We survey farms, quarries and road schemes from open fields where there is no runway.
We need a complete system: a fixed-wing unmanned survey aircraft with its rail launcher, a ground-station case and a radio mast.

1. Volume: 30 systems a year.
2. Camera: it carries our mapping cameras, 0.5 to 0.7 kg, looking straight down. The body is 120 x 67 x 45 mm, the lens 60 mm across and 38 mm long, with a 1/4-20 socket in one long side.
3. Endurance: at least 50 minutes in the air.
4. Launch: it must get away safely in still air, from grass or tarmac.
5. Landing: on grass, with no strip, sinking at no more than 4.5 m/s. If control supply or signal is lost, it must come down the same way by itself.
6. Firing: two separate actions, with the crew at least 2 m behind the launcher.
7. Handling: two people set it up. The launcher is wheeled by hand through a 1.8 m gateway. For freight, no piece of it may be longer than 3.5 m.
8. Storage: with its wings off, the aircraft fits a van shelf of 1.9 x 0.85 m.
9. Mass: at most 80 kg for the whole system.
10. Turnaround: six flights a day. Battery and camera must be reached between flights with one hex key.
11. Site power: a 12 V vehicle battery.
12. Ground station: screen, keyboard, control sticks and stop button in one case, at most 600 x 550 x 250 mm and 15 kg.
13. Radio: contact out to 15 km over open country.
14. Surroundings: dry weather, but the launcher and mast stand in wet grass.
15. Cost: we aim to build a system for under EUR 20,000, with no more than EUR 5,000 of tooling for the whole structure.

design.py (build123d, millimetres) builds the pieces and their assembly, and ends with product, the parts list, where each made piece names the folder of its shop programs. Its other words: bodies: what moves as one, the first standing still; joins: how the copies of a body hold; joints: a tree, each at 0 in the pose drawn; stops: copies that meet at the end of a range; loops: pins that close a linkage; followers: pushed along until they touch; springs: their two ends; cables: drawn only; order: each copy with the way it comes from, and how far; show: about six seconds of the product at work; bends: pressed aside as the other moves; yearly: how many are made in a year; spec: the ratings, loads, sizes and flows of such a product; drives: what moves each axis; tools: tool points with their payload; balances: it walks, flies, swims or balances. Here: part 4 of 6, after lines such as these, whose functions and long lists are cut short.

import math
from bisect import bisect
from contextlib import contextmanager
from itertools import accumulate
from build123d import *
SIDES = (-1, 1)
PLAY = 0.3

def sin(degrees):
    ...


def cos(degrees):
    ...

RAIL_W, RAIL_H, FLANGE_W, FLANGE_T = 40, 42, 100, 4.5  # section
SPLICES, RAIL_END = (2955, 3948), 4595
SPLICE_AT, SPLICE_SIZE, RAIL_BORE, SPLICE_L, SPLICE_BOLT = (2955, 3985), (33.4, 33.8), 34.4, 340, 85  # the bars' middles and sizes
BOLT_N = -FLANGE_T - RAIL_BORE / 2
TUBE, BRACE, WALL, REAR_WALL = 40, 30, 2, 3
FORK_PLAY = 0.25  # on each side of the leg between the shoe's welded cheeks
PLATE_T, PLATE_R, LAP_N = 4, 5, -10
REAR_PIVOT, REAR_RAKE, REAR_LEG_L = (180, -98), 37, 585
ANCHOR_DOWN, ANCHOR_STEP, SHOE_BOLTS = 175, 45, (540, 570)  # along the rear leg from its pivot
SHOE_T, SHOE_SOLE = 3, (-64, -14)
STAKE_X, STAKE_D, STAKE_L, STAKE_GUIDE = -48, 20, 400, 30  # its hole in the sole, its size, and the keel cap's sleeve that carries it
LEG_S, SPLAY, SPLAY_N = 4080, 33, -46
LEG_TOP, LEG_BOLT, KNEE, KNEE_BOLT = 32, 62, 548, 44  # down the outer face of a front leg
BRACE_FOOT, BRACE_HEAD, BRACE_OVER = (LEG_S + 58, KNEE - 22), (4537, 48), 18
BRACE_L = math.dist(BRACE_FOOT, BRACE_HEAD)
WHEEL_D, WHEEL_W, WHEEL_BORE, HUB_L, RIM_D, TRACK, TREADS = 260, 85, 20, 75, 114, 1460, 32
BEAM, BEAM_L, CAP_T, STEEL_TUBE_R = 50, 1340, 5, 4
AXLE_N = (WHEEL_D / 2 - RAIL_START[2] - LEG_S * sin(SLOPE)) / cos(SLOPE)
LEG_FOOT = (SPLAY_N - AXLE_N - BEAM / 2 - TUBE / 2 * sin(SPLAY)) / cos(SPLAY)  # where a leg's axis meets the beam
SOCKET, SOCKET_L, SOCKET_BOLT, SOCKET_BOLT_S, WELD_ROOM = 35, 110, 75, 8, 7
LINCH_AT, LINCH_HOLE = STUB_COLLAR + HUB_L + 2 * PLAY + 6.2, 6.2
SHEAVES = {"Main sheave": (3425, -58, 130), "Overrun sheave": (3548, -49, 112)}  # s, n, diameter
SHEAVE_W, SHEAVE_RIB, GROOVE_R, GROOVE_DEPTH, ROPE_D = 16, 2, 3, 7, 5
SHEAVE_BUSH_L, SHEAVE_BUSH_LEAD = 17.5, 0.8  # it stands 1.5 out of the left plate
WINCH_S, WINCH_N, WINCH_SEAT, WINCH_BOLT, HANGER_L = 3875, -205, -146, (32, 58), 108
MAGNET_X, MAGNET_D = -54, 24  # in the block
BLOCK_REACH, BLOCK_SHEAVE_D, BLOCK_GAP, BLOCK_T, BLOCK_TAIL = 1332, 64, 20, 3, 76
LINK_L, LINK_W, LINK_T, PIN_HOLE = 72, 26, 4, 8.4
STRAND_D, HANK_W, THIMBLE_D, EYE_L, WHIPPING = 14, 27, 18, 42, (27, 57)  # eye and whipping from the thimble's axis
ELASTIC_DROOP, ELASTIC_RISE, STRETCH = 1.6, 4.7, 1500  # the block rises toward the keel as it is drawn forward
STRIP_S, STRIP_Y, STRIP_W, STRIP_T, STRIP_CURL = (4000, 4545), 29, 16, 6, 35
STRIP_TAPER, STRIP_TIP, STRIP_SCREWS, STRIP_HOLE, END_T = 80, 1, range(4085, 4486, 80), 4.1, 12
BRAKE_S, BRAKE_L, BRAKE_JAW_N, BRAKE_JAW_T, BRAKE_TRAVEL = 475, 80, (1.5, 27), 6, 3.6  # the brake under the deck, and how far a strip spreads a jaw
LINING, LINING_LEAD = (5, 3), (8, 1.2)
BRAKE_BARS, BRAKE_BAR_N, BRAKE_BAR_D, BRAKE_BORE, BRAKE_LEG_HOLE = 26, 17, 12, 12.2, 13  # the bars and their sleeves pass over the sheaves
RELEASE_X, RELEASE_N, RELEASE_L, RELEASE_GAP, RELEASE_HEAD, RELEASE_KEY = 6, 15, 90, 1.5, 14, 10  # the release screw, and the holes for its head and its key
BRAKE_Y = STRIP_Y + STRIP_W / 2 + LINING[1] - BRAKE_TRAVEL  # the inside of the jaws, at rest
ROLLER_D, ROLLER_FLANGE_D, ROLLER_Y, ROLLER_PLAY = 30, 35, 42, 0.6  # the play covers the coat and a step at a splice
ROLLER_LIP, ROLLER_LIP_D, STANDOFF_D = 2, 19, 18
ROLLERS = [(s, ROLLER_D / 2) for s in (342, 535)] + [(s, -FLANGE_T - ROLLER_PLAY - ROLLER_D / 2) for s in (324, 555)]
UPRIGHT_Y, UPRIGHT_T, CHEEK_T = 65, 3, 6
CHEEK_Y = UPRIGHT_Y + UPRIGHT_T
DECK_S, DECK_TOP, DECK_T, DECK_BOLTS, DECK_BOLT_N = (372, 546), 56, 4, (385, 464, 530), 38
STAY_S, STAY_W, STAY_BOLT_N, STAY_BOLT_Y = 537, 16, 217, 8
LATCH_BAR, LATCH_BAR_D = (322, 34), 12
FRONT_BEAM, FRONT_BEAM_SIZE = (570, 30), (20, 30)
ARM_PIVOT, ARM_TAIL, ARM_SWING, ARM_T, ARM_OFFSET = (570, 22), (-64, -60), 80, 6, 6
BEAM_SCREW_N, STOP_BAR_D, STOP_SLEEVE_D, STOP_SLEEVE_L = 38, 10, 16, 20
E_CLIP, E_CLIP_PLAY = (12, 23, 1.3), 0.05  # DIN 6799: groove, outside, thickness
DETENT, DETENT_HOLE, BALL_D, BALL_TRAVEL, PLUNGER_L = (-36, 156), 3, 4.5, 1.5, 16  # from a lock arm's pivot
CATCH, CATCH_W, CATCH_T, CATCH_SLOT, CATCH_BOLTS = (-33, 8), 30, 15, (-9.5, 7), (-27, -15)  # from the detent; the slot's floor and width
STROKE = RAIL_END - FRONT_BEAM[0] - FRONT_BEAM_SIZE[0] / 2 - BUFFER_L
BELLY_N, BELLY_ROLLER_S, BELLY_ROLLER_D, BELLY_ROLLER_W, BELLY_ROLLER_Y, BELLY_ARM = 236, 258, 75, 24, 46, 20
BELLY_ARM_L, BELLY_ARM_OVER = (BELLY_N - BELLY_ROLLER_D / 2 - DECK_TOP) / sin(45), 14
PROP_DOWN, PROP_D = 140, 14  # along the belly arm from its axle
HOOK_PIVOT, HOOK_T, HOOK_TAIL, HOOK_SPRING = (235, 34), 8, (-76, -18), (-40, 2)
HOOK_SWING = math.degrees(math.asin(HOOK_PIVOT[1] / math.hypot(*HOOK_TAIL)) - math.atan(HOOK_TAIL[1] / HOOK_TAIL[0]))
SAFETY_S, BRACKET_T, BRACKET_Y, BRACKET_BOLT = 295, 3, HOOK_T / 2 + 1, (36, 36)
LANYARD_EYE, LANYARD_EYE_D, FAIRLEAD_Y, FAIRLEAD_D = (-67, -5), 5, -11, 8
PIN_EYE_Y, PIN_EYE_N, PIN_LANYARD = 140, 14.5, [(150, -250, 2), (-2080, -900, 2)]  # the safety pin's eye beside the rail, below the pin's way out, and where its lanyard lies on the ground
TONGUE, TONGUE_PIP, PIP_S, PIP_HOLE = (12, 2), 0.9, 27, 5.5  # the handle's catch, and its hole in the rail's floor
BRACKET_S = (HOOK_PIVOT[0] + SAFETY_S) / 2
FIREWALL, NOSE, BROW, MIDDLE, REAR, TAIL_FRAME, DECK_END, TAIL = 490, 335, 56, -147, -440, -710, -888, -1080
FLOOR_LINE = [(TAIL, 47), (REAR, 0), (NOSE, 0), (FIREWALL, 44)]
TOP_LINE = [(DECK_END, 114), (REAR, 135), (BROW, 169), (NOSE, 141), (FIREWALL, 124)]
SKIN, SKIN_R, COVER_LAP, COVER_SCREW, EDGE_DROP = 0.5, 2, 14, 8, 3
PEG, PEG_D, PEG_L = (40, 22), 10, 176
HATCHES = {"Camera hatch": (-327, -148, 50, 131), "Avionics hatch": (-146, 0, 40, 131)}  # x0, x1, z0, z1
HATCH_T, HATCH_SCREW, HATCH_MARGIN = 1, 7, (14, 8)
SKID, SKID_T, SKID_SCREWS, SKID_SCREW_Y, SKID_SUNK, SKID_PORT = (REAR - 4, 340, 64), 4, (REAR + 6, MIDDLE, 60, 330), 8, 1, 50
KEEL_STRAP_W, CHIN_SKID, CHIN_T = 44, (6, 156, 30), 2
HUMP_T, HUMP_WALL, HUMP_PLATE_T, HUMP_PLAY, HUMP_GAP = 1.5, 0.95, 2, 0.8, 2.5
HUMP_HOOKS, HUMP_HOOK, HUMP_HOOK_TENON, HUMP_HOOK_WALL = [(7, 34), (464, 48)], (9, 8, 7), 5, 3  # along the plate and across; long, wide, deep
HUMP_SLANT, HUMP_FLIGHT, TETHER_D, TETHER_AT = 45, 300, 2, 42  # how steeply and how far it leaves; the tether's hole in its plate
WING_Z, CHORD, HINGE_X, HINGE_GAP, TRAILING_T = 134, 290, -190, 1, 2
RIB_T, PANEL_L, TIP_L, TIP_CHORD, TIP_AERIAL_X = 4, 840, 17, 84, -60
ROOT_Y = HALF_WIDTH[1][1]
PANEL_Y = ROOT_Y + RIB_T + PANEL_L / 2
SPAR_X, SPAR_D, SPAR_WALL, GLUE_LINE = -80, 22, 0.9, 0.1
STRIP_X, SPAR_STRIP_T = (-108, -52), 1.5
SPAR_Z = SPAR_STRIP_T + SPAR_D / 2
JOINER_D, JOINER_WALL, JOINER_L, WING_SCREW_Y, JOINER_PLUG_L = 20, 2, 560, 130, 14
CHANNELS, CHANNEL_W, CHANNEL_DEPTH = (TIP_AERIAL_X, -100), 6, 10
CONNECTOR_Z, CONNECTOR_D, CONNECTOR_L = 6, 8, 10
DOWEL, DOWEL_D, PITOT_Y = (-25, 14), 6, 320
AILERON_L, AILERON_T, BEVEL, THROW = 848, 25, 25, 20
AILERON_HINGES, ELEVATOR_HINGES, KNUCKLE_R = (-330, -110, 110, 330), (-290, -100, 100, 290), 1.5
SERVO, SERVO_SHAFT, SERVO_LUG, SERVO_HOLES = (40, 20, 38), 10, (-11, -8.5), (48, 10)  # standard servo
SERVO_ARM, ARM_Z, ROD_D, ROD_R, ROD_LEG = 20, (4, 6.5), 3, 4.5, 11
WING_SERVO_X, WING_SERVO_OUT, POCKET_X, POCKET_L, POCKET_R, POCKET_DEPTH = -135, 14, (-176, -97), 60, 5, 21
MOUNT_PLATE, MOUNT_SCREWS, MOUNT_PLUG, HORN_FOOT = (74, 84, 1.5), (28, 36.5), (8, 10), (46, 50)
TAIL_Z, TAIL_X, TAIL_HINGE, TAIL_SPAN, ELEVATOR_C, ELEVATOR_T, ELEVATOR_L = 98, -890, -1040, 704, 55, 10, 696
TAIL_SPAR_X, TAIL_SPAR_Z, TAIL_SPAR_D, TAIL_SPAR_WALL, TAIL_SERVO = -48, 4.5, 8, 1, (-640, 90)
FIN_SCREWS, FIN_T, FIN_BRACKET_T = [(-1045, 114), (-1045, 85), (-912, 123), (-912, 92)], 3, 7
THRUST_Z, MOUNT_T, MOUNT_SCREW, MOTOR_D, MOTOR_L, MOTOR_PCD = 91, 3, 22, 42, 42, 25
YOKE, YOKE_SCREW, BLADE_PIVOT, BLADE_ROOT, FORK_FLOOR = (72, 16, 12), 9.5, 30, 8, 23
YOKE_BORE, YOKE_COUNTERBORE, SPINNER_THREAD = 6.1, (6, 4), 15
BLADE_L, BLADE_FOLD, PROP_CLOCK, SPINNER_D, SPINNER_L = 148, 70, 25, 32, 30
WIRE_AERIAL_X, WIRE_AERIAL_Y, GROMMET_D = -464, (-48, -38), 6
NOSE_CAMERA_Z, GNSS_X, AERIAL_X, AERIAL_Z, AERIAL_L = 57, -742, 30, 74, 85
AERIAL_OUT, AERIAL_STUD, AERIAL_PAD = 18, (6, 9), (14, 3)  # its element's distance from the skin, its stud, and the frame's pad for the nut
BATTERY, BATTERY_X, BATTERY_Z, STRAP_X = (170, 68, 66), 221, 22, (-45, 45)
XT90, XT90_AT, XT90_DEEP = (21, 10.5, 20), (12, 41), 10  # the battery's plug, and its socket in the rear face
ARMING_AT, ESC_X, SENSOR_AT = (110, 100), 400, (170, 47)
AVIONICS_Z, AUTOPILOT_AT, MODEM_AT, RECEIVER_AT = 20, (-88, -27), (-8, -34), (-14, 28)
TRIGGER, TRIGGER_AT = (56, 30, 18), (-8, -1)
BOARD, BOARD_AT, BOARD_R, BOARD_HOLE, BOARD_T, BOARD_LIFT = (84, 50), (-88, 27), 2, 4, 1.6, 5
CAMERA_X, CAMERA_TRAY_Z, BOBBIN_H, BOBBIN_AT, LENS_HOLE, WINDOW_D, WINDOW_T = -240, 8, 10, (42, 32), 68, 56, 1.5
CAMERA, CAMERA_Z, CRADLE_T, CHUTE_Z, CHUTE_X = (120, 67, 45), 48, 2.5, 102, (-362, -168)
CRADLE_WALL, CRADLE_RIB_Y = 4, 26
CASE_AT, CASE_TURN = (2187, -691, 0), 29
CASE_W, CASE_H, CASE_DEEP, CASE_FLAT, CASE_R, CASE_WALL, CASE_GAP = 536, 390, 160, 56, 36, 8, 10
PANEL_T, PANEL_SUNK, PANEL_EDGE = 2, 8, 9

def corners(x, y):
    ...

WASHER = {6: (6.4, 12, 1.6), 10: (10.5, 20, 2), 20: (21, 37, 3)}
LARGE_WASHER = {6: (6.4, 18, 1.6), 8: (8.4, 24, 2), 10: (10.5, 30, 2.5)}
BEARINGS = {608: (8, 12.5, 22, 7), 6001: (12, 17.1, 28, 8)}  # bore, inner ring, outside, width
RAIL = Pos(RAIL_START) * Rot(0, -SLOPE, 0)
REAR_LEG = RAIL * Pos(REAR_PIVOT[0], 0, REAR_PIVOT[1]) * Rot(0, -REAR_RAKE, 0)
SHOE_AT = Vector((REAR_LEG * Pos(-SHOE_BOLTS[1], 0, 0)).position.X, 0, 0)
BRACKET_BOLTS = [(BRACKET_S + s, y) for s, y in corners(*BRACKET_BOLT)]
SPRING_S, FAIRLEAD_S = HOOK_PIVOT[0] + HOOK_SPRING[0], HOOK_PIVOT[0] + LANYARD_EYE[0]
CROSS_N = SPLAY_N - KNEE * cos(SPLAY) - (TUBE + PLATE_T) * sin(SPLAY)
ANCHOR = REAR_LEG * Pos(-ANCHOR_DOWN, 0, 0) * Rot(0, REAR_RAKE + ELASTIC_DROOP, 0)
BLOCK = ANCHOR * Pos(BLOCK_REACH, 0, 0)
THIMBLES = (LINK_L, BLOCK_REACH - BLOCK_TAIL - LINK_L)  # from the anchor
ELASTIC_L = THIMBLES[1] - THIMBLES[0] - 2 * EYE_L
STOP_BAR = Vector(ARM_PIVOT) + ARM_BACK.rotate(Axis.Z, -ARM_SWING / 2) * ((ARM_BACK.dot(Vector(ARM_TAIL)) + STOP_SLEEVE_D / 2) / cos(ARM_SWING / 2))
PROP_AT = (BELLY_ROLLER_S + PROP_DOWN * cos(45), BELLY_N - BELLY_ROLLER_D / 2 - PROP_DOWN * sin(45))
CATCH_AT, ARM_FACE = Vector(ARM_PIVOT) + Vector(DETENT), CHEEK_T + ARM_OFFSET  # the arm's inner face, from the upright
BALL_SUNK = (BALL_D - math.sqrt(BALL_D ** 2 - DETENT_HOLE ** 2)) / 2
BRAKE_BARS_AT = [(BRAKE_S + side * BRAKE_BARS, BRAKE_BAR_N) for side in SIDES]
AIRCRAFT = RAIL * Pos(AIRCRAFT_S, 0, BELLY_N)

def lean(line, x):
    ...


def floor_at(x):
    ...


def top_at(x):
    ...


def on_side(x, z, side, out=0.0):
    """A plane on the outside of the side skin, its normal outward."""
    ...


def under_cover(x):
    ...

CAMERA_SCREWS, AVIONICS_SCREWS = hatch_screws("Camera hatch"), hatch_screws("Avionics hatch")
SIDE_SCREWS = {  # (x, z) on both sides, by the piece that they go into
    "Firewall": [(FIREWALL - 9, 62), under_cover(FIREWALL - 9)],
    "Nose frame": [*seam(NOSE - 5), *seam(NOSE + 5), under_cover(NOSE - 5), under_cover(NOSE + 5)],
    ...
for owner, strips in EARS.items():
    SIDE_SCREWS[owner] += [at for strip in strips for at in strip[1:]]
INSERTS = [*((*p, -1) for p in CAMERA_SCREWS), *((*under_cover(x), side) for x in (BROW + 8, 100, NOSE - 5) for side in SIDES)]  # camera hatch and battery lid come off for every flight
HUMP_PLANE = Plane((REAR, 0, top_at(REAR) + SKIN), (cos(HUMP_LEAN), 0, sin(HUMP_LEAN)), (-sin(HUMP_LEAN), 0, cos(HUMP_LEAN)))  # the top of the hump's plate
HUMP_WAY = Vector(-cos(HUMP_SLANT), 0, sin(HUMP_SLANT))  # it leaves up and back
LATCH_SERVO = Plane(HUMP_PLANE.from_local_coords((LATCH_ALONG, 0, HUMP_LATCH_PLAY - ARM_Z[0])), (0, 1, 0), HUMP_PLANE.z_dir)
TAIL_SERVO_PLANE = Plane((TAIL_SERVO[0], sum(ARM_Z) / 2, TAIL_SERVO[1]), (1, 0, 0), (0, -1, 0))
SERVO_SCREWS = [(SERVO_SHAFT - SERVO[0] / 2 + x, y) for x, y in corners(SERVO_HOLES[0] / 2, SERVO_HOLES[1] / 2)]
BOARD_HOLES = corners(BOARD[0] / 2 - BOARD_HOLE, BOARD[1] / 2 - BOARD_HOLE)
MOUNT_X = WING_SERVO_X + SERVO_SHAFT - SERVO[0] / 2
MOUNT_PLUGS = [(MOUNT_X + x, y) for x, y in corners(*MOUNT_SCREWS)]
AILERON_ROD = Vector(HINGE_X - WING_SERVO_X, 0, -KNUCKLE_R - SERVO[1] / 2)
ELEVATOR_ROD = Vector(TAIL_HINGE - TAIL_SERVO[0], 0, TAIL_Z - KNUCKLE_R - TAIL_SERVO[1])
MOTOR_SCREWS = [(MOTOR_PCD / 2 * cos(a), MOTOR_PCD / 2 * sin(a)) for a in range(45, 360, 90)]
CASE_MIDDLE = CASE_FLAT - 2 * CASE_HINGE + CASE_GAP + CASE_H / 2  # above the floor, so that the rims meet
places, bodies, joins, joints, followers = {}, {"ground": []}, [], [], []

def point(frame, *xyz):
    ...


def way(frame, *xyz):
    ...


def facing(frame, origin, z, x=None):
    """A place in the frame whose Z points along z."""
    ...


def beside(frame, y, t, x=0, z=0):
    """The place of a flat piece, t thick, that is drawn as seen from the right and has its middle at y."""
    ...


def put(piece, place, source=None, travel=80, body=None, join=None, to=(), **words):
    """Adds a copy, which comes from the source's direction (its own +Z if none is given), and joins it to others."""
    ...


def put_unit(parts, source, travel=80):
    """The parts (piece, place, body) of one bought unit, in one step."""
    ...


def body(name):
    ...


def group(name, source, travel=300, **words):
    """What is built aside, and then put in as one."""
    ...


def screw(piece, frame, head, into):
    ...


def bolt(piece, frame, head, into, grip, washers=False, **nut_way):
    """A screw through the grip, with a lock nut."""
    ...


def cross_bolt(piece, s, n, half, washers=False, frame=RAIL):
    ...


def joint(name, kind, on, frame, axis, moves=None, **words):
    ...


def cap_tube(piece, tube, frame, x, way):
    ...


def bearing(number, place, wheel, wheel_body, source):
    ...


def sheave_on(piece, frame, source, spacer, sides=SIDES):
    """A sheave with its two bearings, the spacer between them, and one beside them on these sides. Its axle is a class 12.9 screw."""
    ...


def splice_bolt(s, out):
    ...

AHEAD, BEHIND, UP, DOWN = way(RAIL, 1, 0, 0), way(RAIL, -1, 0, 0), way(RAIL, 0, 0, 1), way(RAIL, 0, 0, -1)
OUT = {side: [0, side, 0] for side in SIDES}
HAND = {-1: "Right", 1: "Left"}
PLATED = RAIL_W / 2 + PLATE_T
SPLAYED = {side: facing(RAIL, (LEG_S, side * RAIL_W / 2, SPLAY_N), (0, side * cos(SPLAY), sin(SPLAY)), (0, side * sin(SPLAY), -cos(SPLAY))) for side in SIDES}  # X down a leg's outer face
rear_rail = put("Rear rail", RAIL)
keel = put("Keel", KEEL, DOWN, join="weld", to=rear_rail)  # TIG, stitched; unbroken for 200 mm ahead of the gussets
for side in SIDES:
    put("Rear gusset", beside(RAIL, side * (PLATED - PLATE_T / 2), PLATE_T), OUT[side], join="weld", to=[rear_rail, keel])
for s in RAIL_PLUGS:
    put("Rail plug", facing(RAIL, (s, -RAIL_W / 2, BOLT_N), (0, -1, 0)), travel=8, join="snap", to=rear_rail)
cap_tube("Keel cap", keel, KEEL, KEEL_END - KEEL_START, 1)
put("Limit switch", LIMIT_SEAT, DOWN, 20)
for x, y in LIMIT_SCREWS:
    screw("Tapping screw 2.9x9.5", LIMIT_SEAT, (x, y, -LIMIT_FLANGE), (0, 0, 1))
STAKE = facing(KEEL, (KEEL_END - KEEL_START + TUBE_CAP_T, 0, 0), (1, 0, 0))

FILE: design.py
put("Ground stake", STAKE, travel=STAKE_L + 10, body="stake")
joint("stake", "slide", "ground", STAKE, (0, 0, 1), range=[0, STAKE_L + 40], comes_out=True, holds_by="hand")
SPLICE_Y = (SPLICE_SIZE[0] - RAIL_BORE) / 2
put("Splice", RAIL * Pos(SPLICE_AT[0], SPLICE_Y, BOLT_N), AHEAD, SPLICE_L)
splice_bolt(SPLICE_AT[0] - SPLICE_BOLT, RAIL_W / 2)
with group("middle section", AHEAD):
    middle_rail = put("Middle rail", RAIL)
    for side, plate in zip(SIDES, ("Sheave plate", "Left sheave plate")):  # the plates are welded on dummy axles
        put(plate, beside(RAIL, side * (PLATED - PLATE_T / 2), PLATE_T), OUT[side], join="weld", to=middle_rail)
        put(f"{HAND[side]} hanger", RAIL, OUT[side], join="weld", to=middle_rail)
splice_bolt(SPLICE_AT[0] + SPLICE_BOLT, RAIL_W / 2)
put("Splice", RAIL * Pos(SPLICE_AT[1], SPLICE_Y, BOLT_N), AHEAD, SPLICE_L)
splice_bolt(SPLICE_AT[1] - SPLICE_BOLT, PLATED)
with group("front section", AHEAD):
    front_rail = put("Front rail", RAIL)
    for side in SIDES:
        put(f"{HAND[side]} head gusset", RAIL, OUT[side], join="weld", to=front_rail)
        put(f"{HAND[side]} nose gusset", RAIL, OUT[side], join="weld", to=front_rail)
    put("End plate", facing(RAIL, (RAIL_END, 0, 0), (1, 0, 0), (0, 1, 0)), join="weld", to=front_rail)
    for side in SIDES:
        put("Brake strip", RAIL * Pos(0, side * STRIP_Y, 0))
        for s in STRIP_SCREWS:
            bolt("Countersunk screw M4x16", RAIL, (s, side * STRIP_Y, STRIP_T), (0, 0, -1), STRIP_T + FLANGE_T)
splice_bolt(SPLICE_AT[1] + SPLICE_BOLT, PLATED)

# Legs, braces and wheels
with group("rear leg", way(REAR_LEG, -1, 0, 0), 250):
    leg = put("Rear leg", REAR_LEG)
    put("Pivot sleeve", facing(REAR_LEG, (0, REAR_WALL - TUBE / 2, 0), (0, 1, 0)), way(REAR_LEG, 1, 0, 0), 140, join="glue", to=leg)
cross_bolt("Bolt M10x65", *REAR_PIVOT, PLATED, washers=True)
with group("shoe", way(REAR_LEG, -1, 0, 0), 150):
    sole = put("Shoe sole", Pos(SHOE_AT))
    for side in SIDES:
        put("Shoe cheek", beside(Pos(SHOE_AT), side * ((TUBE + SHOE_T) / 2 + FORK_PLAY), SHOE_T), [0, 0, 1], join="weld", to=sole)

for down in SHOE_BOLTS:
    cross_bolt("Bolt M6x55", -down, 0, TUBE / 2 + FORK_PLAY + SHOE_T, frame=REAR_LEG)
AXLE = RAIL * Pos(LEG_S, 0, AXLE_N)
with group("front frame", DOWN):
    axle_beam = put("Axle beam", AXLE * Rot(0, 0, 90))
    for side in SIDES:  # MIG
        cap = put("Axle cap", facing(AXLE, (0, side * BEAM_L / 2, 0), (0, side, 0), (1, 0, 0)), join="weld", to=axle_beam)
        put("Axle stub", facing(AXLE, (0, side * (BEAM_L / 2 + CAP_T), 0), (0, side, 0), (0, 0, 1)), join="weld", to=cap)
        put("Leg socket", SPLAYED[side] * Pos(LEG_FOOT, 0, -TUBE / 2), UP, join="weld", to=axle_beam)
    for side in SIDES:
        centre, upward = SPLAYED[side] * Pos(0, 0, -TUBE / 2), way(SPLAYED[side], -1, 0, 0)
        with group(f"{HAND[side].lower()} leg", upward, 130):
            leg = put("Front leg", centre)
            put("Leg sleeve", centre * Pos(LEG_BOLT, 0, WALL - TUBE / 2), upward, 50, join="glue", to=leg)
            cap_tube("Leg cap", leg, centre, LEG_TOP, -1)
        for k in SIDES:
            bolt("Button screw M5x50", SPLAYED[side], (LEG_FOOT - SOCKET_BOLT, k * SOCKET_BOLT_S, 0), (0, 0, -1), TUBE)
    with group("cross member", AHEAD):
        cross_member = put("Cross member", RAIL * Pos(LEG_S, 0, CROSS_N) * Rot(0, 0, 90))
        for side in SIDES:
            put("Cross plate", SPLAYED[side] * Pos(KNEE, 0, -TUBE - PLATE_T) * Rot(0, 0, 90), join="weld", to=cross_member)
    for side in SIDES:
        put("Knee plate", facing(SPLAYED[side], (KNEE, 0, PLATE_T * (side > 0)), (0, 0, -side), (0, -side, 0)), way(SPLAYED[side], 0, 0, 1))
        for k in SIDES:
            bolt("Bolt M6x55", SPLAYED[side], (KNEE + k * KNEE_BOLT, 0, PLATE_T), (0, 0, -1), TUBE + 2 * PLATE_T)
for side in SIDES:
    put("Large washer M10", SPLAYED[side] * Pos(LEG_BOLT, 0, PLATE_T), travel=10)
    bolt("Bolt M10x60", SPLAYED[side], (LEG_BOLT, 0, PLATE_T + LARGE_WASHER[10][2]), (0, 0, -1), LARGE_WASHER[10][2] + PLATE_T + TUBE)
    foot, head = (Vector(down, -side * (s - LEG_S), 0) for s, down in (BRACE_FOOT, BRACE_HEAD))
    centre = facing(SPLAYED[side], foot - Vector(0, 0, BRACE / 2), (0, 0, 1), head - foot)
    with group(f"{HAND[side].lower()} brace", AHEAD):
        brace = put("Brace", centre)
        for x, outward in zip((0, BRACE_L), SIDES):
            put("Brace sleeve", centre * Pos(x, 0, WALL - BRACE / 2), way(centre, outward, 0, 0), 30, join="glue", to=brace)
            cap_tube("Brace cap", brace, centre, x + outward * BRACE_OVER, outward)
    for end in (foot, head):
        bolt("Bolt M8x45", SPLAYED[side], end + Vector(0, 0, PLATE_T), (0, 0, -1), BRACE + PLATE_T)
for side in SIDES:
    name, hub = f"{HAND[side].lower()} wheel", facing(AXLE, (0, side * TRACK / 2, 0), (0, side, 0), (0, 0, 1))
    put_unit([("Wheel rim", hub, name), ("Tyre", hub, name)], OUT[side], 150)
    put("Washer M20", hub * Pos(0, 0, HUB_L / 2 + PLAY), travel=30)
    put("Linch pin", hub * Pos(0, 0, BEAM_L / 2 + CAP_T + LINCH_AT - TRACK / 2), UP, 36, join="clamp", to=f"Axle stub-{len(places['Tyre'])}")
    joint(name, "hinge", "ground", hub, (0, 0, 1))

# Sheaves and winch; every screw in a tapped hole of launcher, carriage and motor is thread-locked
for piece, (s, n, _) in SHEAVES.items():
    axle, far, washer = RAIL * Pos(s, 0, n), SHEAVE_W / 2 + SHEAVE_BUSH_L, LARGE_WASHER[8][2]
    sheave_on(piece, axle, DOWN, "Sheave spacer", [-1])  # it goes in with 12 mm to spare, and its axle clamps it to the right plate
    put("Sheave bush", facing(axle, (0, SHEAVE_W / 2, 0), (0, 1, 0)), travel=30)
    for side, out in zip(SIDES, (PLATED, far)):
        put("Large washer M8", facing(axle, (0, side * out, 0), (0, side, 0)), travel=10)
    bolt("Cap screw M8x65", axle, (0, -PLATED - washer, 0), (0, 1, 0), PLATED + far + 2 * washer)
WINCH = RAIL * Pos(WINCH_S, 0, WINCH_N)
put_unit([("Winch", WINCH), ("Winch drum", WINCH * Rot(90, 0, 0), "drum")], DOWN)
for s, y in corners(*WINCH_BOLT):
    screw("Bolt M8x20", RAIL, (WINCH_S + s, y, WINCH_SEAT + PLATE_T), (0, 0, -1))
joint("winch", "hinge", "ground", WINCH, (0, 1, 0), moves="drum")

# The carriage is built aside and rolled on from the rear
CHEEK_OUT = CHEEK_Y + CHEEK_T
with body("carriage"), group("carriage", BEHIND, 800):
    deck = put("Carriage deck", RAIL)
    BELLY_AXLE = RAIL * Pos(BELLY_ROLLER_S, 0, BELLY_N - BELLY_ROLLER_D / 2)
    BELLY_TUBE = BELLY_AXLE * Rot(0, 45, 0)
    cap_tube("Arm cap", put("Belly arm", BELLY_TUBE, UP, join="weld", to=deck), BELLY_TUBE, -BELLY_ARM_OVER, -1)
    put("Prop bar", facing(BELLY_TUBE, (PROP_DOWN, 0, 0), (0, 1, 0)), travel=100)
    for side in SIDES:
        put("Upright", beside(RAIL, side * (UPRIGHT_Y + UPRIGHT_T / 2), UPRIGHT_T), OUT[side])
        screw("Button screw M6x12", RAIL, (PROP_AT[0], side * CHEEK_Y, PROP_AT[1]), (0, -side, 0))
        put("Cheek", beside(RAIL, side * (CHEEK_Y + CHEEK_T / 2), CHEEK_T), OUT[side])
        for s in DECK_BOLTS:
            head, inside = (s, side * CHEEK_OUT, DECK_BOLT_N), UPRIGHT_Y - DECK_T
            if abs(s - BRAKE_S) > BRAKE_L / 2:
                bolt("Button screw M6x25", RAIL, head, (0, -side, 0), CHEEK_OUT - inside)
            else:  # short, to clear the brake's spring, and thread-locked
                screw("Button screw M6x20", RAIL, head, (0, -side, 0))
                put("Thin nut M6", facing(RAIL, (s, side * inside, DECK_BOLT_N), (0, -side, 0)), travel=16)
    put("Carriage stay", RAIL * Pos(STAY_S, 0, 0), AHEAD)
    bolt("Button screw M5x16", RAIL, (STAY_S, -CHEEK_Y, STAY_BOLT_N), (0, 1, 0), UPRIGHT_T + DECK_T)
    bolt("Button screw M5x16", RAIL, (STAY_S, STAY_BOLT_Y, DECK_TOP + DECK_T), (0, 0, -1), 2 * DECK_T)
    BRAKE = RAIL * Pos(BRAKE_S, 0, 0)
    with group("brake", DOWN, 100):
        brake_spring = put("Brake spring", BRAKE)
        for k, side in enumerate(SIDES, 1):
            name, face = f"{HAND[side].lower()} jaw", facing(BRAKE, (0, side * BRAKE_Y, 0), (0, side, 0), (-side, 0, 0))
            with body(name):
                with group(name, AHEAD, 100):
                    jaw = put("Brake jaw", face)
                    lining = put("Brake lining", face * Pos(0, BRAKE_JAW_N[0] + LINING[0] / 2, 0) * Rot(180, 0, 0), travel=10, join="glue", to=jaw)
                if side < 0:
                    put("Release screw", face * Pos(RELEASE_X, RELEASE_N, RELEASE_L + RELEASE_GAP - 2 * BRAKE_Y), travel=RELEASE_L + 6)
            joint(name, "slide", "carriage", face * Pos(0, BRAKE_BAR_N, 0), (0, 0, 1), range=[0, BRAKE_TRAVEL + PLAY])
            followers.append({"joint": name, "between": [lining, f"Brake strip-{k}"], "toward": -1})
        for (s, n), source in zip(BRAKE_BARS_AT, (BEHIND, AHEAD)):  # the release screw spreads the jaws for the sleeves
            put("Brake sleeve", facing(RAIL, (s, -BRAKE_Y, n), (0, 1, 0)), source, 30)
            put("Brake bar", facing(RAIL, (s, 0, n), (0, 1, 0)), travel=150)
    for side in SIDES:
        for s, n in BRAKE_BARS_AT:
            screw("Button screw M6x16", RAIL, (s, side * CHEEK_OUT, n), (0, -side, 0))
    LATCH_AXLE = facing(RAIL, (LATCH_BAR[0], 0, LATCH_BAR[1]), (0, 1, 0))
    with group("latch bar", BEHIND, 80):
        put("Latch bar", LATCH_AXLE)
        race = LATCH_AXLE * Pos(0, 0, -BEARINGS[6001][3] / 2)
        put_unit([("Outer ring 6001", race, "latch roller"), ("Inner ring 6001", race)], OUT[1], 90)
        for side in SIDES:
            put("Bar spacer", facing(LATCH_AXLE, (0, 0, side * BEARINGS[6001][3] / 2), (0, 0, side)))
    joint("latch roller", "hinge", "carriage", LATCH_AXLE, (0, 0, 1))
    STOP_AXLE = facing(RAIL, (STOP_BAR.X, 0, STOP_BAR.Y), (0, 1, 0))
    stop_bar = put("Stop bar", STOP_AXLE, travel=180)
    FRONT = RAIL * Pos(FRONT_BEAM[0], 0, FRONT_BEAM[1])
    put("Front beam", FRONT, AHEAD)
    for side in SIDES:
        screw("Button screw M6x16", RAIL, (LATCH_BAR[0], side * CHEEK_OUT, LATCH_BAR[1]), (0, -side, 0))
        screw("Button screw M6x20", RAIL, (FRONT_BEAM[0], side * CHEEK_OUT, BEAM_SCREW_N), (0, -side, 0))
        put("Stop sleeve", facing(STOP_AXLE, (0, 0, side * CHEEK_Y), (0, 0, side)), travel=30, join="glue", to=stop_bar)
    put("Buffer", facing(FRONT, (FRONT_BEAM_SIZE[0] / 2, 0, 0), (1, 0, 0)))
    SPIGOT = facing(FRONT, (-FRONT_BEAM_SIZE[0] / 2, 0, 0), (1, 0, 0), (0, 0, 1))
    put("Buffer spigot", SPIGOT, travel=100)
    put("E-clip 12", SPIGOT * Pos(0, 0, -E_CLIP[2]), DOWN, 30)
    for side in SIDES:
        put("Belly sleeve", facing(BELLY_AXLE, (0, side * BELLY_ARM / 2, 0), (0, side, 0)))
        name, hub = f"{HAND[side].lower()} belly roller", facing(BELLY_AXLE, (0, side * BELLY_ROLLER_Y, 0), (0, side, 0))
        put_unit([("Belly hub", hub, name), ("Belly tyre", hub, name)], OUT[side])
        joint(name, "hinge", "carriage", hub, (0, 0, 1))
    cross_bolt("Cap screw M6x130", 0, 0, BELLY_ROLLER_Y + BELLY_ROLLER_W / 2 + PLAY, washers=True, frame=BELLY_AXLE)
    for k, (side, (s, n)) in enumerate(((side, at) for side in SIDES for at in ROLLERS), 1):
        name, hub = f"roller {k}", facing(RAIL, (s, side * ROLLER_Y, n), (0, side, 0))
        put("Roller standoff", hub * Pos(0, 0, ROLLER_LIP + BEARINGS[608][3]), OUT[-side], 30)
        with group(name, OUT[-side], 30):
            bearing(608, hub * Pos(0, 0, ROLLER_LIP), put("Carriage roller", hub, body=name), name, OUT[side])
        screw("Button screw M8x35", RAIL, (s, side * CHEEK_OUT, n), (0, -side, 0))
        put("Thin nut M8", facing(hub, (0, 0, ROLLER_LIP), (0, 0, -1)), travel=8)  # thread-locked
        joint(name, "hinge", "carriage", hub, (0, 0, side))

# Latch
HOOK = RAIL * Pos(HOOK_PIVOT[0], 0, HOOK_PIVOT[1])
BRACKET_OUT = BRACKET_Y + BRACKET_T
put("Fairlead", RAIL * Pos(FAIRLEAD_S, FAIRLEAD_Y, 0), travel=12, join="glue", to=rear_rail)
screw("Cap screw M5x6", RAIL, (SPRING_S, 0, 0), (0, 0, -1))
put("Hook spring", RAIL * Pos(SPRING_S, 0, 0))
put("Hook", beside(HOOK, 0, HOOK_T), body="hook", path=[[22 * v for v in UP], [0, 14, 0], [200 * v for v in BEHIND]])
put("Hook bush", facing(HOOK, (0, -BRACKET_Y, 0), (0, 1, 0)), OUT[-1], 20)
for side in SIDES:
    put("Latch bracket", RAIL * Pos(BRACKET_S, side * BRACKET_Y, 0) * Rot(0, 0, 90 - 90 * side), travel=40)
eye_bracket = put("Eye bracket", RAIL * Pos(BRACKET_S, 0, BRACKET_T), travel=60)
put("Fairlead", facing(RAIL, (SAFETY_S, -PIN_EYE_Y, PIN_EYE_N), (0, -1, 0)), travel=12, join="glue", to=eye_bracket)
for s, y in BRACKET_BOLTS:  # the right ones hold the eye bracket too
    high = BRACKET_T * (1 + (y < 0))
    bolt(f"Button screw M6x{16 + 4 * (y < 0)}", RAIL, (s, y, high), (0, 0, -1), high + FLANGE_T)
cross_bolt("Cap screw M8x30", *HOOK_PIVOT, BRACKET_OUT)
put("Lanyard handle", facing(RAIL, (0, 0, BOLT_N), (-1, 0, 0), (0, 1, 0)), travel=PIP_S + 10, join="snap", to=rear_rail)
SAFETY = facing(RAIL, (SAFETY_S, -BRACKET_OUT, HOOK_PIVOT[1]), (0, -1, 0))
put("Safety pin", SAFETY, body="safety pin")
joint("safety pin", "slide", "ground", SAFETY, (0, 0, 1), range=[0, 60], loose=True)
joint("latch", "hinge", "ground", HOOK, (0, -1, 0), moves="hook", range=[0, HOOK_SWING], after={"safety pin": 60})
joint("launch", "slide", "ground", RAIL, (1, 0, 0), moves="carriage", range=[0, STROKE], after={"safety pin": 60, "latch": HOOK_SWING}, holds_by="load")

# Elastic and floating block
ELASTIC = facing(ANCHOR, (THIMBLES[0] + EYE_L, 0, 0), (1, 0, 0), (0, 1, 0))
EYES = {"ground": ANCHOR * Pos(THIMBLES[0], 0, 0), "block": ANCHOR * Pos(THIMBLES[1], 0, 0) * Rot(0, 0, 180)}
LINKED = TUBE / 2 + LINK_T
with group("elastic", way(ANCHOR, 1, 0, 0), 150):
    ends = [(piece, eye * Rot(turn, 0, 0), on) for on, eye in EYES.items() for piece, turn in (("Elastic eye", 0), ("Whipping", 0), ("Thimble", 90))]
    put_unit([("Elastic", ELASTIC), *ends], None)
    for on, eye in EYES.items():
        with body(on):
            for side in SIDES:
                put("Link", beside(eye, side * (LINKED - LINK_T / 2), LINK_T, -LINK_L), way(eye, 0, side, 0))
            cross_bolt("Bolt M8x60", 0, 0, LINKED, frame=eye)
cross_bolt("Bolt M8x60", 0, 0, LINKED, frame=ANCHOR)
with body("block"):
    with group("block", way(BLOCK, 1, 0, 0), 40):
        put("Block spacer", facing(BLOCK, (-BLOCK_TAIL, -BLOCK_GAP / 2, 0), (0, 1, 0)))
        for side in SIDES:
            put("Block cheek", beside(BLOCK, side * (BLOCK_GAP + BLOCK_T) / 2, BLOCK_T), OUT[side])
            if side < 0:
                put("Block magnet", facing(BLOCK, (MAGNET_X, -BLOCK_GAP / 2, 0), (0, 1, 0)), travel=30)
            put("Link spacer", facing(BLOCK, (-BLOCK_TAIL, side * (BLOCK_GAP / 2 + BLOCK_T), 0), (0, side, 0)), travel=20)
        sheave_on("Block sheave", BLOCK, AHEAD, "Bearing spacer")
        for piece, x in (("Cap screw M8x40", 0), ("Button screw M4x40", MAGNET_X)):
            cross_bolt(piece, x, 0, BLOCK_GAP / 2 + BLOCK_T, frame=BLOCK)
    cross_bolt("Bolt M8x60", -BLOCK_TAIL, 0, LINKED, frame=BLOCK)
# The block hangs free in the rope. It moves by half of what the winch takes in less what the carriage runs. At full stretch its magnet
# opens the limit switch, within 25 mm, however the rope lies on the drum and the rail bows; its axle then stands under the keel's end, for the crew to see.
joint("stretch", "slide", "ground", ELASTIC * Pos(0, 0, ELASTIC_L), (0, sin(ELASTIC_RISE), cos(ELASTIC_RISE)), moves="block", range=[0, STRETCH], holds_by="load")
HANGING = Pos(point(WINCH, 0, -150, 0))  # upright, for the leads that hang from the winch
CLIPS = [HANGING * Pos(x, y, -280) for x, y in ((52, -26), (44, 22))]
for piece, place in zip(("Red clip", "Black clip"), CLIPS):
    put(piece, place, [0, 0, -1], body=piece.lower())
    joint(piece.lower(), "ball", "ground", place * Pos(-6, 0, 0), (0, 0, 1), range=[-20, 20], slack=True)  # it dangles on its lead


def side_screws(owner, which=lambda x, z: True):
    """The skin's screws into one frame or tray; a cover or hatch may lie under a head."""
    for x, z in SIDE_SCREWS[owner]:
        for side in SIDES:
            hatch = side < 0 and (x, z) in CAMERA_SCREWS + AVIONICS_SCREWS
            lapped = (x, z) == under_cover(x)
            if which(x, hatch or lapped):
                face = on_side(x, z, side, HATCH_T * hatch + SKIN * lapped)
                kind = "Button screw M3x6" if (x, z, side) in INSERTS else "Tapping screw 2.9x9.5" if hatch or lapped else "Tapping screw 2.9x6.5"
                screw(kind, AIRCRAFT, face.origin, -face.z_dir)


def put_frame(piece):
    """A printed frame or tray, with its inserts melted in."""
    name = put(piece, AIRCRAFT)
    for owner, x in zip(("Rear frame", "Middle frame", "Main frame", "Nose frame"), SKID_SCREWS):
        for side in SIDES if owner == piece else ():
            put("Insert", facing(AIRCRAFT, (x, side * SKID_SCREW_Y, SKIN + 0.1), (0, 0, -1)), travel=10, join="press", to=name)  # heat-set
    for x, z, side in INSERTS:
        if (x, z) in SIDE_SCREWS[piece]:
            put("Insert", AIRCRAFT * on_side(x, z, side, -SKIN - 0.1).location, travel=10, join="press", to=name)  # heat-set
    return name


def on_deck(x, y):
    return AIRCRAFT * Pos(x, y, top_at(x)) * Rot(0, -lean(TOP_LINE, x), 0)


def bare(x0=TAIL, x1=FIREWALL):
    return lambda x, covered: not covered and x0 < x < x1


def put_servo(name, frame, arm_turn):
    """A servo on its seat, with four screws; the arm is a body of its own."""
    put_unit([("Servo", frame), ("Servo arm", frame * Rot(0, 0, arm_turn), name)], way(frame, 0, 0, 1), 50)
    for x, y in SERVO_SCREWS:
        screw("Tapping screw 2.9x9.5", frame, (x, y, SERVO_LUG[1]), (0, 0, -1))


def put_surface(name, piece, hinge, spots, fixed, horn_y):
    """A control surface on four hinges, with its horn."""
    leaves = [put_unit([("Fixed leaf", at), ("Moving leaf", at, name)], DOWN, 30) for at in (hinge * Pos(0, y, -KNUCKLE_R) for y in spots)]
    joins.extend([leaf, fixed, "glue"] for leaf, _ in leaves)
    surface = put(piece, hinge, UP, body=name, join="glue", to=[leaf for _, leaf in leaves])
    put("Horn", hinge * Pos(0, horn_y, 0), DOWN, 40, body=name, join="glue", to=surface)
    joint(name, "hinge", "aircraft", hinge * Pos(0, 0, -KNUCKLE_R), (0, 1, 0), range=[-THROW, THROW])


def put_pushrod(name, piece, servo, side, reach, **words):
    """From the servo's arm to the horn: a parallelogram."""
    eye = Vector(point(AIRCRAFT.inverse() * servo, 0, 0, ARM_Z[1] + ROD_R + 0.2)) - Vector(0, 0, SERVO_ARM)
    rod = facing(AIRCRAFT, eye, (0, side, 0), reach)
    wire = put(piece, rod, travel=20, body=f"{name} rod", **words)
    for x in (0, reach.length):
        put("Rod keeper", rod * Pos(x, 0, ARM_Z[0] - ARM_Z[1] - ROD_R - 1.9), OUT[-side], 5, body=f"{name} rod", join="clamp", to=wire)
    joint(f"{name} servo", "hinge", "aircraft", servo, (0, 0, side), range=[-THROW, THROW])
    joint(f"{name} rod", "hinge", f"{name} servo", rod, (0, 0, side))
    loops.append({"between": [f"{name} rod", name], "at": point(rod, reach.length, 0, 0), "axis": OUT[1]})


loops = []
ROOT_CONNECTORS = [(x, side, "Aerial" if (x, side) == (TIP_AERIAL_X, -1) else "Root") for x in CHANNELS for side in SIDES]
MOTOR = facing(AIRCRAFT, (FIREWALL + MOUNT_T, 0, THRUST_Z), (1, 0, 0), (0, 1, 0))
ROTOR = MOTOR * Rot(0, 0, 180 - PROP_CLOCK)
HUMP, LATCH = AIRCRAFT * HUMP_PLANE.location, AIRCRAFT * LATCH_SERVO.location
ESC = AIRCRAFT * Pos(ESC_X, 0, floor_at(ESC_X)) * Rot(0, -lean(FLOOR_LINE, ESC_X), 0) * Pos(0, 0, SKIN)
GNSS = on_deck(GNSS_X, 0) * Pos(0, 0, SKIN)
POWER_BOARD = AIRCRAFT * Pos(*BOARD_AT, AVIONICS_Z + BOARD_LIFT)

with body("aircraft"), group("aircraft", AHEAD, 1900):
    # Centre of the fuselage
    strap = put("Keel strap", AIRCRAFT * Pos(0, 0, -SKIN))
    skins = [put(f"{HAND[side]} centre skin", AIRCRAFT, OUT[side], join="glue", to=strap) for side in SIDES]
    put("Camera window", AIRCRAFT * Pos(CAMERA_X, 0, SKIN), travel=180, join="glue", to=skins)
    with group("camera", UP, 200):
        put_frame("Camera tray")
        CRADLE = AIRCRAFT * Pos(CAMERA_X, 0, CAMERA_TRAY_Z + BOBBIN_H)
        for x, y in corners(*BOBBIN_AT):
            put("Bobbin", CRADLE * Pos(x, y, -BOBBIN_H))
            screw("Button screw M3x6", CRADLE, (x, y, -BOBBIN_H - 2), (0, 0, 1))
        put("Camera cradle", CRADLE)
        for x, y in corners(*BOBBIN_AT):
            screw("Button screw M3x6", CRADLE, (x, y, CRADLE_T), (0, 0, -1))
        put("Mapping camera", AIRCRAFT * Pos(CAMERA_X, 0, CAMERA_Z), travel=100)
        put("Camera screw", facing(AIRCRAFT, (CAMERA_X, -CAMERA[1] / 2 - CRADLE_WALL, CAMERA_Z + CAMERA[2] / 2), (0, -1, 0)), travel=30)
    with group("avionics", UP, 200):
        tray = put("Avionics tray", AIRCRAFT)
        put("Power board", POWER_BOARD)
        for x, y in BOARD_HOLES:
            screw("Tapping screw 2.9x9.5", POWER_BOARD, (x, y, BOARD_T), (0, 0, -1))
        pads = [put("Damper pad", AIRCRAFT * Pos(AUTOPILOT_AT[0] + x, AUTOPILOT_AT[1] + y, AVIONICS_Z), join="glue", to=tray) for x, y in corners(30, 16)]
        put("Autopilot", AIRCRAFT * Pos(*AUTOPILOT_AT, AVIONICS_Z + 6), join="glue", to=pads)  # foam tape, as under all the small units
        put("Modem", AIRCRAFT * Pos(*MODEM_AT, AVIONICS_Z), join="glue", to=tray)
        put("Receiver", AIRCRAFT * Pos(*RECEIVER_AT, AVIONICS_Z), join="glue", to=tray)
        put("Parachute trigger", AIRCRAFT * Pos(*TRIGGER_AT, AVIONICS_Z), join="glue", to=tray)
    with group("battery", UP, 200):
        tray = put("Battery tray", AIRCRAFT)
        put("Current sensor", AIRCRAFT * Pos(*SENSOR_AT, BATTERY_Z), join="glue", to=tray, path=[[0, -30, 0], [100 * v for v in UP]])
        battery = put("Battery", AIRCRAFT * Pos(BATTERY_X, 0, BATTERY_Z))
        for x in STRAP_X:
            put("Battery strap", AIRCRAFT * Pos(BATTERY_X + x, 0, BATTERY_Z), join="tie", to=[battery, tray], in_place="tied")
        put("Battery plug", facing(AIRCRAFT, (BATTERY_X - BATTERY[0] / 2, XT90_AT[0], BATTERY_Z + XT90_AT[1]), (-1, 0, 0), (0, 1, 0)), travel=14, join="press", to=battery)  # plugged in
    for piece in ("Main frame", "Middle frame", "Parachute tray", "Nose frame", "Rear frame"):
        with group(piece.lower(), UP, 200):
            put_frame(piece)
    main_frame = "Main frame-1"
    joins += [[f"{piece} frame-1", skin, "glue"] for piece in ("Nose", "Main", "Middle", "Rear") for skin in skins]
    for x, side, kind in ROOT_CONNECTORS:
        put(f"{kind} socket", facing(AIRCRAFT, (x, side * ROOT_Y, WING_Z + CONNECTOR_Z), (0, side, 0)), travel=14, join="glue", to=main_frame)
    for owner in SIDE_SCREWS:
        side_screws(owner, bare(REAR, NOSE))
    peg = put("Launch peg", facing(AIRCRAFT, (PEG[0], -PEG_L / 2, PEG[1]), (0, 1, 0)), travel=200, join="glue", to=main_frame)
    for side in SIDES:
        put("Peg collar", facing(AIRCRAFT, (PEG[0], side * ROOT_Y, PEG[1]), (0, side, 0), (1, 0, 0)), join="glue", to=[peg, skins[side > 0]])
    put("Incidence dowel", facing(AIRCRAFT, (DOWEL[0], 0.5 - ROOT_Y - RIB_T, WING_Z + DOWEL[1]), (0, 1, 0)), travel=150, join="glue", to=main_frame)
    put("Belly skid", AIRCRAFT * Pos(0, 0, -SKIN - SKID_T), DOWN)
    for x in SKID_SCREWS:
        for side in SIDES:
            screw("Countersunk screw M3x8", AIRCRAFT, (x, side * SKID_SCREW_Y, SKID_SUNK - SKIN - SKID_T), (0, 0, 1))
    put("Arming plug", facing(AIRCRAFT, (ARMING_AT[0], ROOT_Y, ARMING_AT[1]), (0, 1, 0), (0, 0, 1)), join="glue", to=skins[1])
    put("Side aerial", facing(AIRCRAFT, (AERIAL_X, -ROOT_Y, AERIAL_Z), (0, -1, 0), (0, 0, 1)), travel=20)
    put("Thin nut M6", facing(AIRCRAFT, (AERIAL_X, SKIN + AERIAL_PAD[1] - ROOT_Y, AERIAL_Z), (0, 1, 0)), path=[[0, 30, 0], [70 * v for v in BEHIND], [200 * v for v in UP]])

    # Nose and motor
    cowls = [put(f"{HAND[side]} cowl", AIRCRAFT, OUT[side], join="glue", to="Nose frame-1") for side in SIDES]
    put("Chin skid", AIRCRAFT * Pos(NOSE, 0, 0) * Rot(0, -lean(FLOOR_LINE, ESC_X), 0) * Pos(0, 0, -CHIN_T), DOWN, join="glue", to=cowls)
    put("Speed controller", ESC, UP, 150, join="glue", to=cowls)
    with group("motor", UP, 150):
        firewall = put("Firewall", AIRCRAFT)
        put("Nose camera", facing(AIRCRAFT, (FIREWALL - 3, 0, NOSE_CAMERA_Z), (1, 0, 0), (0, 1, 0)), BEHIND, 40, join="glue", to=firewall)
    with group("motor on its mount", AHEAD):
        put("Motor mount", MOTOR * Pos(0, 0, -MOUNT_T))
        put_unit([("Motor stator", MOTOR), ("Motor rotor", ROTOR, "propeller")], AHEAD)
        for x, y in MOTOR_SCREWS:
            screw("Cap screw M3x8", MOTOR, (x, y, -MOUNT_T), (0, 0, 1))
    for x, y in corners(MOUNT_SCREW, MOUNT_SCREW - 2):
        screw("Tapping screw 2.9x9.5", MOTOR, (x, y, 0), (0, 0, -1))
    for owner in ("Nose frame", "Firewall"):
        side_screws(owner, bare(NOSE))

    # Tail
    put("Tail cone", AIRCRAFT, BEHIND, join="glue", to="Rear frame-1")
    TAIL_DRIVE = AIRCRAFT * TAIL_SERVO_PLANE.location
    with group("tail frame", UP, 150):
        put("Tail frame", AIRCRAFT)
        put_servo("elevator servo", TAIL_DRIVE, -90)
    with group("tail", UP, 100):
        tailplane = put("Tailplane", AIRCRAFT * Pos(TAIL_X, 0, TAIL_Z))
        spar = put("Tail spar", facing(AIRCRAFT, (TAIL_X + TAIL_SPAR_X, 0.5 - TAIL_SPAN / 2 - FIN_BRACKET_T, TAIL_Z + TAIL_SPAR_Z), (0, 1, 0)), DOWN, join="glue", to=tailplane)
        put("Tail saddle", AIRCRAFT, DOWN, join="glue", to=tailplane)
        put_surface("elevator", "Elevator", AIRCRAFT * Pos(TAIL_HINGE, 0, TAIL_Z), ELEVATOR_HINGES, tailplane, 0)
        for side in SIDES:
            put("Fin bracket", beside(AIRCRAFT, side * (TAIL_SPAN + FIN_BRACKET_T) / 2, FIN_BRACKET_T), OUT[side], join="glue", to=[tailplane, spar])
            put("Fin", beside(AIRCRAFT, side * (TAIL_SPAN / 2 + FIN_BRACKET_T + FIN_T / 2), FIN_T), OUT[side])
            for x, z in FIN_SCREWS:
                screw("Tapping screw 2.9x9.5", AIRCRAFT, (x, side * (TAIL_SPAN / 2 + FIN_BRACKET_T + FIN_T), z), (0, -side, 0))
    for owner in ("Rear frame", "Tail frame", "Tail saddle"):
        side_screws(owner, bare(TAIL, REAR))
    put_pushrod("elevator", "Elevator rod", TAIL_DRIVE, -1, ELEVATOR_ROD, path=[[0, -7, 0], [460 * v for v in BEHIND]])

    # Covers, hatches, parachute and hump
    for piece in ("Nose top", "Battery lid", "Tail deck"):
        put(piece, AIRCRAFT, UP)
    for y in WIRE_AERIAL_Y:
        put("Grommet", on_deck(WIRE_AERIAL_X, y), travel=8)
    put("GNSS receiver", GNSS, join="glue", to="Tail deck-1")
    for piece in HATCHES:
        put(piece, beside(AIRCRAFT, -ROOT_Y - HATCH_T / 2, HATCH_T))
    for owner in SIDE_SCREWS:
        side_screws(owner, lambda x, covered: covered)
    put("Parachute", AIRCRAFT * Pos(sum(CHUTE_X) / 2, 0, CHUTE_Z), travel=120, join="rests", to="Parachute tray-1")
    with body("hump"), group("hump plate", way(HUMP, *HUMP_WAY), 100):
        plate = put("Hump plate", HUMP * Pos(0, 0, -HUMP_PLATE_T))
        for station, y in HUMP_HOOKS:
            for side in SIDES:
                put("Hump hook", HUMP * Pos(station, side * y, -HUMP_PLATE_T), way(HUMP, 0, 0, -1), 20, join="glue", to=plate)
    put_servo("hump latch", LATCH, -90)
    put("Hump", HUMP * Pos(0, 0, GLUE_LINE), body="hump", join="glue", to=plate)
    joint("hump latch", "hinge", "aircraft", LATCH, (0, 0, 1), range=[0, 90])  # the servo's arm lies over the hump's plate
    joint("hump", "slide", "aircraft", HUMP, HUMP_WAY, range=[0, HUMP_FLIGHT], after={"hump latch": 90}, comes_out=True, holds_by="load")

    # Propeller
    with body("propeller"):
        put("Yoke", ROTOR * Pos(0, 0, MOTOR_L))
        for k, turn in enumerate((0, 180), 1):
            fork = ROTOR * Rot(0, 0, turn) * Pos(BLADE_PIVOT, 0, MOTOR_L + YOKE[2] / 2)
            screw("Cap screw M3x12", fork, (YOKE_SCREW - BLADE_PIVOT, 0, YOKE[2] / 2 - YOKE_COUNTERBORE[1]), (0, 0, -1))
            put("Blade", fork * Rot(0, BLADE_FOLD, 0), way(fork, 1, 0, 0), body=f"blade {k}")
            cross_bolt("Cap screw M3x25", 0, 0, YOKE[1] / 2, frame=fork)
            joint(f"blade {k}", "hinge", "propeller", fork, (0, -1, 0), range=[0, BLADE_FOLD], holds_by="load")
        put("Spinner", ROTOR * Pos(0, 0, MOTOR_L + YOKE[2]))
    joint("propeller", "hinge", "aircraft", MOTOR, (0, 0, 1), after={"blade 1": BLADE_FOLD, "blade 2": BLADE_FOLD})

    # Wings, plugged on the joiner
    JOINER = facing(AIRCRAFT, (SPAR_X, -JOINER_L / 2, WING_Z + SPAR_Z), (0, 1, 0), (0, 0, -1))
    with group("joiner", OUT[1], JOINER_L):
        joiner = put("Wing joiner", JOINER)
        for side in SIDES:
            put("Joiner plug", JOINER * Pos(0, 0, JOINER_L / 2 + side * WING_SCREW_Y), OUT[side], 170, join="glue", to=joiner)
    for side in SIDES:
        name, wing = f"{HAND[side].lower()} aileron", AIRCRAFT * Pos(0, side * PANEL_Y, WING_Z)
        root, tip = -side * PANEL_L / 2, side * PANEL_L / 2
        with group(f"{HAND[side].lower()} wing", OUT[side], 300):
            panel_copy = put("Wing panel", wing)
            put("Wing spar", facing(wing, (SPAR_X, root, SPAR_Z), (0, side, 0), (0, 0, -1)), DOWN, join="glue", to=panel_copy)
            strip = put("Spar strip", wing * Pos(0, root, SPAR_STRIP_T * (side < 0)) * Rot(90 - 90 * side, 0, 0), DOWN, join="glue", to=panel_copy)
            rib = put("Root rib", beside(wing, root - side * RIB_T / 2, RIB_T), OUT[-side], join="glue", to=panel_copy)
            for x, _, kind in (entry for entry in ROOT_CONNECTORS if entry[1] == side):
                put(f"{kind} plug", facing(wing, (x, root - side * RIB_T, CONNECTOR_Z), (0, -side, 0)), travel=8, join="glue", to=rib)
            rib = put("Tip rib", beside(wing, tip + side * RIB_T / 2, RIB_T), OUT[side], join="glue", to=panel_copy)
            cap = put(f"{HAND[side]} tip cap", wing * Pos(0, tip + side * RIB_T, 0), OUT[side], join="glue", to=rib)
            if side < 0:
                put("Tip aerial", wing * Pos(TIP_AERIAL_X, tip - RIB_T - 4, 40), join="glue", to=cap)
            servo = facing(wing, (WING_SERVO_X, side * WING_SERVO_OUT, SERVO[1] / 2), (0, side, 0), (1, 0, 0))
            for x, y in MOUNT_PLUGS:
                put("Mount plug", wing * Pos(x, y, 0), DOWN, 14, join="glue", to=panel_copy)
            with group(f"{name} servo", DOWN):
                put("Servo mount", wing * Pos(MOUNT_X, 0, 0) * Rot(0, 0, 90 + 90 * side))
                put_unit([("Servo", servo), ("Servo arm", servo * Rot(0, 0, 90 * side), f"{name} servo")], UP, 50)
                for x, y in SERVO_SCREWS:
                    screw("Tapping screw 2.9x9.5", servo, (x, y, SERVO_LUG[1]), (0, 0, -1))
            for x, y in MOUNT_PLUGS:
                screw("Tapping screw 2.9x9.5", wing, (x, y, -MOUNT_PLATE[2]), (0, 0, 1))
            put_surface(name, "Aileron", wing * Pos(HINGE_X, side * 8, 0), AILERON_HINGES, panel_copy, side * (WING_SERVO_OUT + sum(ARM_Z) / 2 - 8))
            put_pushrod(name, "Aileron rod", servo, side, AILERON_ROD)
            if side > 0:
                put("Pitot", AIRCRAFT * Pos(TIP_AERIAL_X - 6, PITOT_Y, WING_Z), DOWN, join="glue", to=strip)
        screw("Button screw M4x12", AIRCRAFT, (SPAR_X, side * WING_SCREW_Y, WING_Z), (0, 0, 1))

# The lock arms close on the launch peg, until the aircraft runs on against the braking carriage and knocks them out of their detents.
# They belong to the carriage and are swung open for loading; here they go on last
with body("carriage"):
    for side in SIDES:
        name, pivot = f"{HAND[side].lower()} arm", facing(RAIL, (ARM_PIVOT[0], side * CHEEK_OUT, ARM_PIVOT[1]), (0, side, 0))
        put("Arm bush", pivot)
        arm = put("Lock arm", beside(RAIL, side * (CHEEK_OUT + ARM_OFFSET + ARM_T / 2), ARM_T, *ARM_PIVOT), OUT[side], body=name)
        put("Large washer", pivot * Pos(0, 0, ARM_OFFSET + ARM_T + PLAY))
        screw("Button screw M6x35", pivot, (0, 0, ARM_OFFSET + ARM_T + PLAY + WASHER[6][2]), (0, 0, -1))
        catch = facing(RAIL, (CATCH_AT.X, side * CHEEK_Y, CATCH_AT.Y), (0, 0, side), (1, 0, 0))
        put("Arm catch", catch * Pos(0, 0, -CATCH_T / 2), BEHIND, 30)
        for x in CATCH_BOLTS:
            bolt("Button screw M4x40", catch, (x, CATCH_W, 0), (0, -1, 0), CATCH_W + UPRIGHT_T, path=[[0, -side * 40, 0], [200 * v for v in AHEAD]])
        detent, nose = f"{HAND[side].lower()} detent", facing(catch, (0, ARM_FACE + ARM_T + PLAY, 0), (0, 1, 0))
        centre = nose * Pos(0, 0, BALL_D / 2 - BALL_SUNK - PLAY)
        _, ball = put_unit([("Plunger", nose), ("Plunger ball", centre, detent)], OUT[side], 20)
        joint(name, "hinge", "carriage", pivot, (0, 0, side), range=[0, ARM_SWING], holds_by=[ball, arm])
        joint(detent, "slide", "carriage", centre, (0, 0, 1), range=[BALL_SUNK + PLAY - BALL_TRAVEL, BALL_SUNK + PLAY], after={name: ARM_SWING})
        followers.append({"joint": detent, "between": [ball, arm], "toward": -1})
ARMS_OPEN = {"right arm": ARM_SWING, "left arm": ARM_SWING}
joint("flight", "slide", "carriage", AIRCRAFT, (1, 0, 0), moves="aircraft", range=[0, 3000], after=ARMS_OPEN, comes_out=True, holds_by="load")

# Ground case
CASE = Pos(CASE_AT) * Rot(0, 0, CASE_TURN)
CASE_BODY = facing(CASE, (0, 0, CASE_MIDDLE), (0, -1, 0), (1, 0, 0))
CASE_LID = CASE * Pos(0, -CASE_GAP - CASE_H / 2, CASE_FLAT)
SCREEN_FACE, KEY_FACE = (half * Pos(0, 0, -PANEL_SUNK) for half in (CASE_BODY, CASE_LID))
